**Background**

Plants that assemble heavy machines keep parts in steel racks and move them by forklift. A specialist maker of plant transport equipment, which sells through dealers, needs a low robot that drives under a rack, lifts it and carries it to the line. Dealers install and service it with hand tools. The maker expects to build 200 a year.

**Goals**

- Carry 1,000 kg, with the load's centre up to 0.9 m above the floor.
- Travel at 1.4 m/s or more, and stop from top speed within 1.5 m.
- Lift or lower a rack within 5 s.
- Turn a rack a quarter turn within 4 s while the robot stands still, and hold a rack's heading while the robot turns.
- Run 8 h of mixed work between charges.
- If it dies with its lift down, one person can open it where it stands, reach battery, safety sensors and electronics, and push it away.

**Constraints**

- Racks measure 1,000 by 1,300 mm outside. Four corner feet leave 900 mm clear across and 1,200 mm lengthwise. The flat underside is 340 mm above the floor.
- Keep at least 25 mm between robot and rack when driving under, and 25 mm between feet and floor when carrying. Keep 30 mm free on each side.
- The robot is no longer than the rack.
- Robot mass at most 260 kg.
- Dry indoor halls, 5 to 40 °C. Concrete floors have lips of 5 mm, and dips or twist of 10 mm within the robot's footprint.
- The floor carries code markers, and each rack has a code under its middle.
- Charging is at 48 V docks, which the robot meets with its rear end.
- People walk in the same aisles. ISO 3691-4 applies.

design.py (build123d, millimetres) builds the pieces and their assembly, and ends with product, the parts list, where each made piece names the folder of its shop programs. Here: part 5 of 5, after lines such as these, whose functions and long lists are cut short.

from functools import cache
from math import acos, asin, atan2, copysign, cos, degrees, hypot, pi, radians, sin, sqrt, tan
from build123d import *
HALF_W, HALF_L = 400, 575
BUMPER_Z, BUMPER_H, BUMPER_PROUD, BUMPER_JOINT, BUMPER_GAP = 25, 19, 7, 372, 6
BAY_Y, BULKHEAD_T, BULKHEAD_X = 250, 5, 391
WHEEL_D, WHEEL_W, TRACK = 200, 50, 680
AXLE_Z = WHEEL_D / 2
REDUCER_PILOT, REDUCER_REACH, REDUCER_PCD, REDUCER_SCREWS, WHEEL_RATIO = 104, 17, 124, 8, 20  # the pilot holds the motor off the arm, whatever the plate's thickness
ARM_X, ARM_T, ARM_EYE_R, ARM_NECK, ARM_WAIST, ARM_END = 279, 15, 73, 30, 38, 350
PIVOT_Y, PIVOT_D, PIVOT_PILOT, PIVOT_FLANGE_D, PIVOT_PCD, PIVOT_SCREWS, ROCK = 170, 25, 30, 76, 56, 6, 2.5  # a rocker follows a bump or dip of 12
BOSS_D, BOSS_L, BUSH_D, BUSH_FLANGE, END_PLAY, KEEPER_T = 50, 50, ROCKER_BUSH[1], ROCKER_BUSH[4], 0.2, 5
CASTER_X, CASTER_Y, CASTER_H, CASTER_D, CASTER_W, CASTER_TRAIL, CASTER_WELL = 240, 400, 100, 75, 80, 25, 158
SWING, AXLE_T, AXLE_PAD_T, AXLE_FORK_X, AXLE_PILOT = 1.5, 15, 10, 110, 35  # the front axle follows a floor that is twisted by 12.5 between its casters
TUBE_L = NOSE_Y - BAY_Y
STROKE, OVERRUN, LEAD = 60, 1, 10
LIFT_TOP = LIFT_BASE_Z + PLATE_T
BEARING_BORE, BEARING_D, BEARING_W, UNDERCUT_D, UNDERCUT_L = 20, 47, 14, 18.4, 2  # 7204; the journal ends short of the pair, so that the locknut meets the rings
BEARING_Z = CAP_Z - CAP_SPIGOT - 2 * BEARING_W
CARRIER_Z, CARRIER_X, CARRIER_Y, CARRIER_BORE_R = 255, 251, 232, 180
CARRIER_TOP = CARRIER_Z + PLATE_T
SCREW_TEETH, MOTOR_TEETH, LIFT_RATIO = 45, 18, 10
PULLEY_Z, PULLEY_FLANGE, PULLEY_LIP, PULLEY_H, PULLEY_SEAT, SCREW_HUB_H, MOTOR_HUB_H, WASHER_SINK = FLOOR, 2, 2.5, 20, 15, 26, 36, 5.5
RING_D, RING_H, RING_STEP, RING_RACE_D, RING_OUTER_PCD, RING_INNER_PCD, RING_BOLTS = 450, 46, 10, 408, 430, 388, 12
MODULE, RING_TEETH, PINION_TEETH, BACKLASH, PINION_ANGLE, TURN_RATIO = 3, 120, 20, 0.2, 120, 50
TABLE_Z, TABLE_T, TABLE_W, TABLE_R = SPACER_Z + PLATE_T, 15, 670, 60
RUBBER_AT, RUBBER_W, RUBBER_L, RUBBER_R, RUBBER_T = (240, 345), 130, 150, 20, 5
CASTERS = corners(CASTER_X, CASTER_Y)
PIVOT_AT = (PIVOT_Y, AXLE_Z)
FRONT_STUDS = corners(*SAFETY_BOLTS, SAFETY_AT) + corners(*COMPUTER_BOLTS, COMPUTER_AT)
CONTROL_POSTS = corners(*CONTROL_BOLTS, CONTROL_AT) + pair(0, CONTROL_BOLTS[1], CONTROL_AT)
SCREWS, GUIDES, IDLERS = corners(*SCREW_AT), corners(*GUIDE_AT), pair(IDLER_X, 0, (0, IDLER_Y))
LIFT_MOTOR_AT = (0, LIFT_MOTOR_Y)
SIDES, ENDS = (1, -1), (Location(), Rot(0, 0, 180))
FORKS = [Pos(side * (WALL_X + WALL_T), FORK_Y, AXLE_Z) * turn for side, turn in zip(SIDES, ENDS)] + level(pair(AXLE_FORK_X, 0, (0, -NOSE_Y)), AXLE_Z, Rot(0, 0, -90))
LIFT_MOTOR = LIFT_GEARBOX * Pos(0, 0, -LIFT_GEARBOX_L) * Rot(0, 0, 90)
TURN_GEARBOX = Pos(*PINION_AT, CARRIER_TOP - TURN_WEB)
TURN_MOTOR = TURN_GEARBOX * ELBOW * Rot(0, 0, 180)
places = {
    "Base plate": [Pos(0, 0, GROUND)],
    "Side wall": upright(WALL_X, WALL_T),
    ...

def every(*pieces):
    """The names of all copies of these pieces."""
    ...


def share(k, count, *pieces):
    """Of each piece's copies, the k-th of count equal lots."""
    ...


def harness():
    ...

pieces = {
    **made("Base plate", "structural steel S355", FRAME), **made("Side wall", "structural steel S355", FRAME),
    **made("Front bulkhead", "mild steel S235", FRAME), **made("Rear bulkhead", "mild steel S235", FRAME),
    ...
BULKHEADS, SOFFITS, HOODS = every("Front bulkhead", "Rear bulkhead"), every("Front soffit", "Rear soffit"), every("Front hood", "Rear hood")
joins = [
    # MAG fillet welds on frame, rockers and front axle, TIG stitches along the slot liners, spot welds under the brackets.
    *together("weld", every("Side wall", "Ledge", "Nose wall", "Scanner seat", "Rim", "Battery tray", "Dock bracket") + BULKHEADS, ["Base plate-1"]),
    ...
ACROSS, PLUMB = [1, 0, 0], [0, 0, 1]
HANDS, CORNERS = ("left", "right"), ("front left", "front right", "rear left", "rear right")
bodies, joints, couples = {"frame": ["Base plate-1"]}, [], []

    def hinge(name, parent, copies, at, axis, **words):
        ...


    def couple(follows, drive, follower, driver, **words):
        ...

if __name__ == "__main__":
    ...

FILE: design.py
    # On a level floor the rockers stand at 0; a dip or a bump under a drive wheel swings them toward their buffers.
    for k, (hand, side) in enumerate(zip(HANDS, SIDES)):
        hinge(f"{hand} rocker", "frame", share(k, 2, "Rocker arm", "Rocker boss", "Rocker bush", "Caster pad", "Reducer spindle", "Reducer screw", "Wheel motor",
              "Wheel motor screw", "Rear caster screw") + [f"Caster plate-{k + 3}"], (side * (ARM_X + BOSS_L / 2), *PIVOT_AT), ACROSS, range=[-ROCK, ROCK], holds_by="load")
        hinge(f"{hand} wheel", f"{hand} rocker", share(k, 2, "Reducer drum", "Wheel hub", "Tread", "Hub screw"), (side * TRACK / 2, 0, AXLE_Z), ACROSS)
        hinge(f"{hand} rotor", f"{hand} rocker", share(k, 2, "Wheel rotor", "Reducer sun"), (side * ARM_X, 0, AXLE_Z), ACROSS)
        couple(f"{hand} rotor", f"{hand} wheel", f"Reducer sun-{k + 1}", f"Reducer drum-{k + 1}", ratio=-WHEEL_RATIO, unit=True)
    # With the front axle the frame stands on three pivots, so all six wheels bear on a twisted floor. Laden, 30 % lies on the front casters, 43 % on the drive wheels and 27 % behind.
    hinge("front axle", "frame", every("Front axle", "Axle pad", "Axle pin", "Axle screw", "Front caster screw") + share(2, 3, "Keeper", "Keeper screw") + share(0, 2, "Caster plate"),
          (0, -BAY_Y - TUBE_L / 2, AXLE_Z), [0, 1, 0], range=[-SWING, SWING], holds_by="load")
    for k, (corner, (x, y)) in enumerate(zip(CORNERS, CASTERS)):
        hinge(f"{corner} swivel", "front axle" if y < 0 else f"{HANDS[k % 2]} rocker", [f"Caster fork-{k + 1}"], (x, y, CASTER_H - 15), PLUMB)
        hinge(f"{corner} caster", f"{corner} swivel", [f"Caster wheels-{k + 1}"], (x, y + CASTER_TRAIL, CASTER_D / 2), ACROSS)

    bodies["lift"] = [*every("Lift frame", "Ball nut", "Nut shim", "Nut screw", "Bushing", "Bushing screw", "Limit flag", "Flag screw", "Outer ring", "Ring dowel", "Ring screw", "Turn gearbox", "Turn gearbox screw"),
                      *share(1, 2, "Servo motor", "Servo screw"), "Sensor-3", "Sensor nut-3"]
    joints.append({"name": "lift", "type": "slide", "on": "frame", "moves": "lift", "at": [0, 0, CARRIER_Z], "axis": PLUMB, "range": [-STROKE - OVERRUN, OVERRUN]})
    for k, (corner, at) in enumerate(zip(CORNERS, SCREWS)):
        hinge(f"{corner} screw", "frame", share(k, 4, "Ball screw", "Inner race", "Locknut", "Key", "Screw pulley") + share(k, 6, "End washer", "End screw"), (*at, BEARING_Z + BEARING_W), PLUMB)
        couple(f"{corner} screw", "lift", f"Ball screw-{k + 1}", f"Ball nut-{k + 1}", ratio=-360 / LEAD, unit=True)
    hinge("lift pulley", "frame", every("Lift shaft", "Motor pulley") + share(4, 6, "End washer", "End screw"), (*LIFT_MOTOR_AT, LIFT_TOP), PLUMB)
    couple("lift pulley", "front left screw", "Motor pulley-1", "Screw pulley-1", belt="Belt-1")
    hinge("lift rotor", "frame", ["Servo rotor-1", "Lift sun-1"], LIFT_MOTOR.position, PLUMB)
    couple("lift rotor", "lift pulley", "Lift sun-1", "Lift shaft-1", ratio=LIFT_RATIO, unit=True)
    for k, (hand, at) in enumerate(zip(HANDS, IDLERS)):
        hinge(f"{hand} idler", "frame", [f"Idler roller-{k + 1}"], (*at, PULLEY_Z + PULLEY_H / 2), PLUMB)
        couple(f"{hand} idler", "lift pulley", f"Idler roller-{k + 1}", "Motor pulley-1", belt="Belt-1", crossed=True)

    hinge("turntable", "lift", every("Inner ring", "Table spacer", "Guard ring", "Guard screw", "Table dowel", "Load plate", "Table screw", "Load pad") + ["Eye pane-1"], (0, 0, CARRIER_TOP + RING_H / 2), PLUMB)
    hinge("pinion", "lift", every("Turn shaft", "Pinion") + share(5, 6, "End washer", "End screw"), TURN_GEARBOX.position, PLUMB)
    couple("pinion", "turntable", "Pinion-1", "Inner ring-1", ratio=RING_TEETH / PINION_TEETH)
    hinge("turn rotor", "lift", ["Servo rotor-2", "Turn sun-1"], TURN_MOTOR.position, ACROSS)
    couple("turn rotor", "pinion", "Turn sun-1", "Turn shaft-1", ratio=TURN_RATIO, unit=True)

    ABOVE, BELOW, AHEAD, BEHIND = [0, 0, 1], [0, 0, -1], [0, -1, 0], [0, 1, 0]

    def put(copies, way=None, travel=60):
        return {"put": copies, **({"from": [round(v, 4) for v in way], "travel": travel} if way else {})}

    def group(name, *steps):
        return {"group": name, "steps": list(steps)}

    def outward(place, sense=1):
        return list(Plane(place).z_dir * sense)

    def each(copies, travel=60, sense=1):
        """Steps for copies that go in along their own z, those of one direction together."""
        ways = {}
        for name in copies:
            piece, _, k = name.rpartition("-")
            ways.setdefault(tuple(round(v, 4) + 0.0 for v in outward(places[piece][int(k) - 1], sense)), []).append(name)
        return [put(names, way, travel) for way, names in ways.items()]

    def screw_unit(k):
        races = [[f"Inner race-{2 * k + n}", f"Outer race-{2 * k + n}"] for n in (1, 2)]
        return group(f"screw unit {k + 1}", put(share(k, 4, "Ball screw", "Ball nut")), put(share(k, 4, "Bearing cap"), BELOW, 90), *[put(race, BELOW, 80) for race in races],
                     put(share(k, 4, "Locknut"), BELOW), put(share(k, 4, "Bearing housing"), BELOW, 80), put(share(k, 4, "Key"), ACROSS, 50))

    def rocker(k):
        out, inward = [SIDES[k], 0, 0], [-SIDES[k], 0, 0]
        mine = lambda *names: share(k, 2, *names)
        return [group(f"wheel {k + 1}", put(mine("Wheel hub")), {"put": mine("Tread"), "in_place": "poured"}),
                group(f"rocker {k + 1}", put(mine("Rocker arm")), put(mine("Rocker boss"), out), put(mine("Caster pad"), BEHIND), *each(mine("Rocker bush"), 40),
                      put(mine("Reducer spindle", "Reducer drum", "Reducer sun"), out), put(mine("Reducer screw"), inward), put(mine("Wheel motor", "Wheel rotor"), inward),
                      put(mine("Wheel motor screw"), inward, 180), put([f"@wheel {k + 1}"], out, 70), put(mine("Hub screw"), out, 70)),
                put([f"@rocker {k + 1}"], out, 320), put(share(k, 3, "Keeper"), out, 80), put(share(k, 3, "Keeper screw"), out, 90)]

    ISOLATOR_NUTS = every("Stud nut")[-2:]

    def shelf(k):
        """The shelf of one end with its electrics, and at the rear the supply."""
        out, end = (AHEAD, BEHIND)[k], ("front", "rear")[k]
        mine = lambda *names: share(k, 2, *names)
        lot = lambda piece, count: every(piece)[count:] if k else every(piece)[:count]
        devices = (every("Safety controller", "Computer", "Control board"), every("Converter", "Main fuse", "Charge fuse", "Power board") + ["Contactor-1"])[k]
        nuts = [name for name in lot("Stud nut", len(FRONT_STUDS)) if name not in ISOLATOR_NUTS]
        isolator = [put(["Isolator-1"], ABOVE, 130), put(ISOLATOR_NUTS, ABOVE, 130)] if k else []
        extras = [] if k else [put(["Depth camera-1"], out, 40), *each(every("Window screw"), 20), put(every("Soffit grommet", "Antenna"), ABOVE, 30), put(every("Antenna nut"), BELOW, 30)]
        supply = [put(every("Charge contacts"), out, 60), put(every("Contact screw"), out, 40), put(every("Battery"), out, 320), put(every("Battery screw"), ABOVE, 150)] if k else []
        return [group(f"{end} shelf", put(SOFFITS[k:k + 1]), put(lot("Bracket", 5), ABOVE, 20), *each(mine("Light standoff"), 15, -1),
                      put(lot("Stud", len(FRONT_STUDS)) + lot("Board standoff", len(CONTROL_POSTS)), BELOW, 20), *each(mine("Light board"), 20), *each(mine("Light screw"), 20),
                      *extras, put(devices, ABOVE, 130), put(nuts + lot("Board screw", len(CONTROL_POSTS)), ABOVE, 130), *isolator),
                {"put": [f"@{end} shelf"], "path": [[0, 0, 12], [400 * v for v in out]]}, put(mine("Soffit screw"), out, 30), put(mine("Upper post"), ABOVE, 150), *supply]

    def nose(k):
        """Scanner, fascia and hood of one end. They come off again with the shelf and its wiring in place."""
        out, end = (AHEAD, BEHIND)[k], ("front", "rear")[k]
        mine = lambda *names: share(k, 2, *names)
        fittings = (every("Service socket", "Brake button", "Mode selector", "Start button", "Key switch") + mine("Reset button", "Stop button"),
                    every("Blanking plug") + mine("Reset button", "Stop button"))[k]
        lot = lambda piece, count: every(piece)[count:] if k else every(piece)[:count]
        funnel = [] if k else [put(["Funnel-1"], BEHIND, 40), put(["Window pane-1"], BEHIND, 20)]
        return [group(f"{end} scanner", put(mine("Scanner")), put(mine("Scanner foot"), BELOW, 20), put(mine("Scanner screw"), BELOW, 30)),
                put([f"@{end} scanner"], out, 150), put(mine("Scanner foot screw"), ABOVE, 110),
                group(f"{end} fascia", put([f"{end.capitalize()} fascia-1"]), put(mine("Fascia insert"), BELOW, 20), *each(lot("Button panel", 2) + mine("Display pane"), 40, -1),
                      *each(fittings), *each(lot("Panel nut", 8), 50)),
                put([f"@{end} fascia"], out, 320), put(mine("Fascia screw"), ABOVE, 150),
                group(f"{end} hood", put(HOODS[k:k + 1]), *[put([name], [(-1) ** k * side * 0.7071, out[1] * 0.7071, 0], 30) for name, side in zip(mine("Diffuser"), SIDES)], *funnel),
                put(mine("Hood pin"), ABOVE, 30), put([f"@{end} hood"], out, 320), put(mine("Hood screw"), ABOVE, 30), put(mine("End bumper"), out, 40),
                *[put([name], [(-1) ** k * side * 0.7071, out[1] * 0.7071, 0], 40) for name, side in zip(mine("Corner bumper"), SIDES)]]

    # No screw squeezes ABS: those of hoods and fascias tighten on a shoulder or an insert. They, the posts and all else in the two noses lock by a nylon patch or nut,
    # as liquid threadlocker cracks ABS; the screws of lift, turntable and running gear get medium threadlocker. The bearing caps' screws are drawn crosswise to 4 N m.
    # Once the frame is welded, its pivot seats and tube are bored, and its ledges and corbels faced in one set-up. With the belt tight, each ball nut is levelled by its shim.
    order = [
        put(["Base plate-1"]), put(every("Ledge"), ABOVE), put(every("Side wall"), ABOVE), put(BULKHEADS, ABOVE, 280), put(every("Lifting lug", "Corbel"), ABOVE),
        put(every("Nose wall"), AHEAD), put(every("Axle tube"), AHEAD, 140), *[put([name], Plane(fork).x_dir, 150) for name, fork in zip(every("Stop fork"), FORKS)],
        put(every("Battery tray", "Dock bracket", "Scanner seat"), ABOVE, 30), put(["Rim-1"], AHEAD, 480), put(["Rim-2"], BEHIND, 480), *each(every("Sill nut"), 15, -1),
        *[put(share(k, len(FORKS), "Buffer"), Plane(fork).x_dir, 50) for k, fork in enumerate(FORKS)], *each(every("Axle bush"), 40),
        *each(every("Wall grommet"), 20), put(every("Base dowel"), ABOVE, 240), put(["Earth strap-1"], BELOW, 20), put(["Earth screw-1"], BELOW, 20),
        put(every("Axle pin"), AHEAD, 160), put(["Keeper-3"], BEHIND, 20), put(["Keeper screw-3"], BEHIND, 40),
        group("axle", put(every("Front axle")), put(every("Axle pad"), BELOW, 30)), put(["@axle"], AHEAD, 80), put(every("Axle screw"), AHEAD, 40),
        *[screw_unit(k) for k in range(4)],
        *[group(f"tensioner {k + 1}", put(share(k, 2, "Idler slide")), put(share(k, 2, "Jack nut"), BEHIND, 20), put(share(k, 2, "Jack screw"), BEHIND, 40)) for k in (0, 1)],
        group("cameras", put(["Camera mast-1"]), put(every("Code camera"), AHEAD, 30), put(every("Camera screw"), BEHIND, 20)),
        group("lift drive", put(["Lift base-1"]), *[put([f"@screw unit {k + 1}"], ABOVE) for k in range(4)], put(every("Housing screw"), ABOVE, 70),
              put(every("Guide post"), ABOVE, 30), put(every("Post screw"), BELOW, 40), put(every("Stop tube"), ABOVE, 220), put(every("Tube screw"), BELOW, 40),
              put(every("Lift gearbox", "Lift shaft", "Lift sun"), ABOVE), put(every("Lift gearbox screw"), BELOW, 40),
              put(["Servo motor-1", "Servo rotor-1"], ABOVE), put(share(0, 2, "Servo screw"), ABOVE, 150),
              put(every("Screw pulley", "Motor pulley"), BELOW, 40), put(every("End washer")[:5], BELOW, 20), put(every("End screw")[:5], BELOW, 30),
              put(every("Idler nut"), ABOVE, 30), *[step for k in (0, 1) for step in (put([f"@tensioner {k + 1}"], BELOW, 70), put(share(k, 2, "Idler stud", "Idler roller"), BELOW, 70))],
              put(every("Idler screw"), BELOW, 60),
              put(["@cameras"], ABOVE, 30), put(every("Mast screw"), ABOVE, 30), put(every("Hatch post"), BELOW, 40)),
        put(["@lift drive"], ABOVE, 280), put(every("Base screw", "Corbel screw"), ABOVE, 240), {"put": ["Belt-1"], "in_place": "threaded"},
        group("hatch", put(["Hatch-1"]), put(["Eye pane-2"], ABOVE, 20)), put(["@hatch"], BELOW, 20), put(every("Hatch screw"), BELOW, 20),
        put(every("Sensor")[:2], AHEAD), *each(every("Sensor nut")[:2], 50), *each(every("Sensor nut")[3:], 18),
        *each(every("Pivot pin"), 150), *each(every("Pivot screw"), 150),
        group("lift frame", put(["Lift frame-1"]), put(every("Bushing"), ABOVE, 70), put(every("Bushing screw"), ABOVE, 30),
              put(every("Turn gearbox", "Turn shaft", "Turn sun"), BELOW, 70), put(every("Turn gearbox screw"), ABOVE, 30),
              put(["Servo motor-2", "Servo rotor-2"], ACROSS, 40), put(share(1, 2, "Servo screw"), ACROSS, 150), put(["Sensor-3"], BELOW), put(["Sensor nut-3"], BELOW, 40),
              put(["Limit flag-1"], AHEAD, 20), put(every("Flag screw"), AHEAD, 20)),
        put(every("Nut shim"), ABOVE, 30), put(["@lift frame"], ABOVE, 160), put(every("Nut screw", "Stop cap"), ABOVE, 40), put(every("Cap screw"), ABOVE, 30),
        group("slewing ring", put(every("Outer ring", "Inner ring")), put(every("Ring dowel"), BELOW, 30), put(every("Table dowel"), ABOVE, 30)),
        put(["@slewing ring"], ABOVE), put(every("Ring screw", "Pinion"), ABOVE, 70), put(["End washer-6"], ABOVE, 30), put(["End screw-6"], ABOVE, 40),
        *[put([name], [side, 0, 0], 140) for name, side in zip(every("Gutter"), SIDES)], *each(every("Gutter screw"), 140),
        *each(every("Servo drive"), 140), *each(every("Drive screw"), 140),
        put(every("Brake chopper", "Speaker") + ["Contactor-2"], ABOVE, 260), put(every("Foot screw"), ABOVE, 260),
        put(every("Lower post"), ABOVE, 260), *shelf(0), *shelf(1), *rocker(0), *rocker(1),
        *[put(share(k, 4, "Caster plate", "Caster fork", "Caster wheels"), BELOW, 110) for k in range(4)], put(every("Front caster screw", "Rear caster screw"), BELOW, 110),
        *nose(0), *nose(1), put(every("Cover pin"), ABOVE, 30),
        *[step for k, side in enumerate(SIDES) for step in (group(f"side cover {k + 1}", put(share(k, 2, "Side cover")), put(share(k, 2, "Slot liner"), [-side, 0, 0], 30)),
                                                            put([f"@side cover {k + 1}"], [side, 0, 0], 420))],
        *each(every("Cover screw", "Sill screw"), 30), *[put([name], [side, 0, 0], 30) for name, side in zip(every("Rubbing strip"), SIDES)],
        group("spacer", put(["Table spacer-1"]), put(["Guard ring-1"], BELOW, 20), put(every("Guard screw"), BELOW, 30)),
        put(["@spacer"], ABOVE, 50), put(["Load plate-1"], ABOVE, 30), put(every("Table screw", "Load pad") + ["Eye pane-1"], ABOVE, 50),
    ]

    product = {
        "name": "Under-ride rack-lifting robot, 1,000 kg",
        "yearly": 200,
        "pieces": pieces,
        "bodies": bodies,
        "joins": joins,
        "joints": joints,
        "couples": couples,
        "stops": [*[{"joint": f"{hand} rocker", "at": end, "between": [f"Rocker arm-{k + 1}", f"Buffer-{2 * k + 1 + (end > 0)}"]} for k, hand in enumerate(HANDS) for end in (-ROCK, ROCK)],
                  *[{"joint": "front axle", "at": end, "between": ["Front axle-1", f"Buffer-{5 + (end < 0)}"]} for end in (-SWING, SWING)],
                  {"joint": "lift", "at": OVERRUN, "between": ["Bushing-1", "Stop cap-1"]}, {"joint": "lift", "at": -STROKE - OVERRUN, "between": ["Bushing-1", "Stop tube-1"]}],
        # Wheels: 2.4 N m x 20 x 0.85, threefold at the peak. Lift: 1.27 N m x 25 x 0.85 on a lead of 10 at 0.9. Turntable: limited by its drive; the motor's brake puts 100 N m on a gearbox for 140.
        "drives": [*[{"joint": f"{hand} wheel", "by": share(k, 2, "Wheel motor", "Wheel rotor"), "rated": 41, "peak": 120, "speed": 900, "brake": True} for k, hand in enumerate(HANDS)],
                   {"joint": "lift", "by": ["Servo motor-1", "Servo rotor-1"], "rated": 15000, "peak": 25000, "speed": 20, "brake": True},
                   {"joint": "turntable", "by": ["Servo motor-2", "Servo rotor-2"], "rated": 250, "peak": 450, "speed": 45, "brake": True}],
        "tools": [{"on": "Load plate-1", "at": [0, 0, TABLE_Z + TABLE_T + RUBBER_T], "payload_kg": 1000}],
        "carries": [{"on": every("Load pad"), "newtons": 9810}],
        "rolls": {"along": AHEAD, "wheels": [*[[f"{hand} wheel", f"Tread-{k + 1}"] for k, hand in enumerate(HANDS)],
                                             *[[f"{corner} caster", f"Caster wheels-{k + 1}"] for k, corner in enumerate(CORNERS)]]},
        # 48 V battery rail, 80 A: battery plus, isolator, main fuse, contactor, power board; battery minus to the power board (red and black, 16 mm2).
        # 48 V drive rails, 5 x 30 A: the power board's fused outputs to the four servo drives and to the brake chopper, which takes 2 kW when the battery can't (black, 2 x 4 mm2).
        # 48 V standing rail, 7.5 A: main fuse to the power board (red), which precharges the drives and feeds the converter (black).
        # 58 V charging rail, 30 A: charge contacts, second contactor, 40 A fuse, isolator, battery; minus to the power board (red and black, 6 mm2).
        # The charger closes that contactor itself, with 24 V on the pilot pins (grey): the poles are dead off the dock, and a flat battery still charges.
        # 24 V rail, 7.5 A: converter to the control board, which has a fuse of 0.5 to 3 A for each of computer, safety controller with the brakes, four drives, two light chains and the buttons.
        # The key switches the converter on; the control board holds it on until the computer has shut down (grey).
        # Left wheel, right wheel, lift and turntable: each motor on its own drive by an orange cable, its encoder by a green one. A wheel motor takes 18 A, and 54 A for 3 s.
        # Drives: CANopen, 24 V, quick stop, safe torque off and the two brake cores from the control board (purple).
        # Two stop buttons, two resets, two bumpers, two scanners, the mode selector, both lift limits and both mirror contacts: the safety controller's inputs (yellow).
        # It also reads both wheel encoders from their drives (green), and chooses the scanners' fields by speed, direction and lift. Short fields hold 0.1 m/s.
        # Every stop is of category 1: the motors brake at 1.2 m/s2 under its watch; at standstill, or off that ramp, it takes the torque away and the brakes close.
        # A stop button then also drops the contactor. The scanners' data go on from the safety controller to the computer (blue).
        # Brakes, 1.5 A: their only supply is two outputs of the safety controller, one for the wheels and one for lift and turntable (yellow); board and drives just pass them on.
        # Each switches both poles and is tested by pulses. It opens its brakes only while torque is allowed and the drives report that they hold.
        # The brake button's two contacts are inputs of the safety controller (yellow). A new press frees the wheel brakes only in manual mode, from standstill,
        # with no stop button latched, and up to 0.3 m/s; contacts that disagree or stay shut are reported and free nothing.
        # 24 V at the service socket beside the key (grey) feeds the safety controller and the wheel encoders of a dead robot, so that the same rules hold.
        # Turntable home sensor, start and key: the control board's inputs (grey). Precharge (grey) and the eight light boards (white): its outputs.
        # Code cameras, depth camera, the other service socket (blue), antennas, loudspeaker (black) and the battery's BMS (grey): the computer. There is no fan.
        # The cables are tied to the gutters, and to stuck-on bases elsewhere; ties and bases are left off
        "cables": harness(),
        "order": order,
        "show": [{"move": {"lift": -STROKE}, "seconds": 1}, {"move": {"roll": 500}, "seconds": 1.2}, {"light": True, "seconds": 0.3}, {"move": {"lift": 0}, "seconds": 1.2},
                 {"move": {"turntable": 180}, "seconds": 1.8}, {"move": {"roll": 0}, "seconds": 1.2}],
        "spec": {"size": [2 * (HALF_L + BUMPER_PROUD), 2 * (HALF_W + BUMPER_PROUD), TABLE_Z + TABLE_T + RUBBER_T], "grams": 200000, "volts": 48, "run_hours": 8},
    }
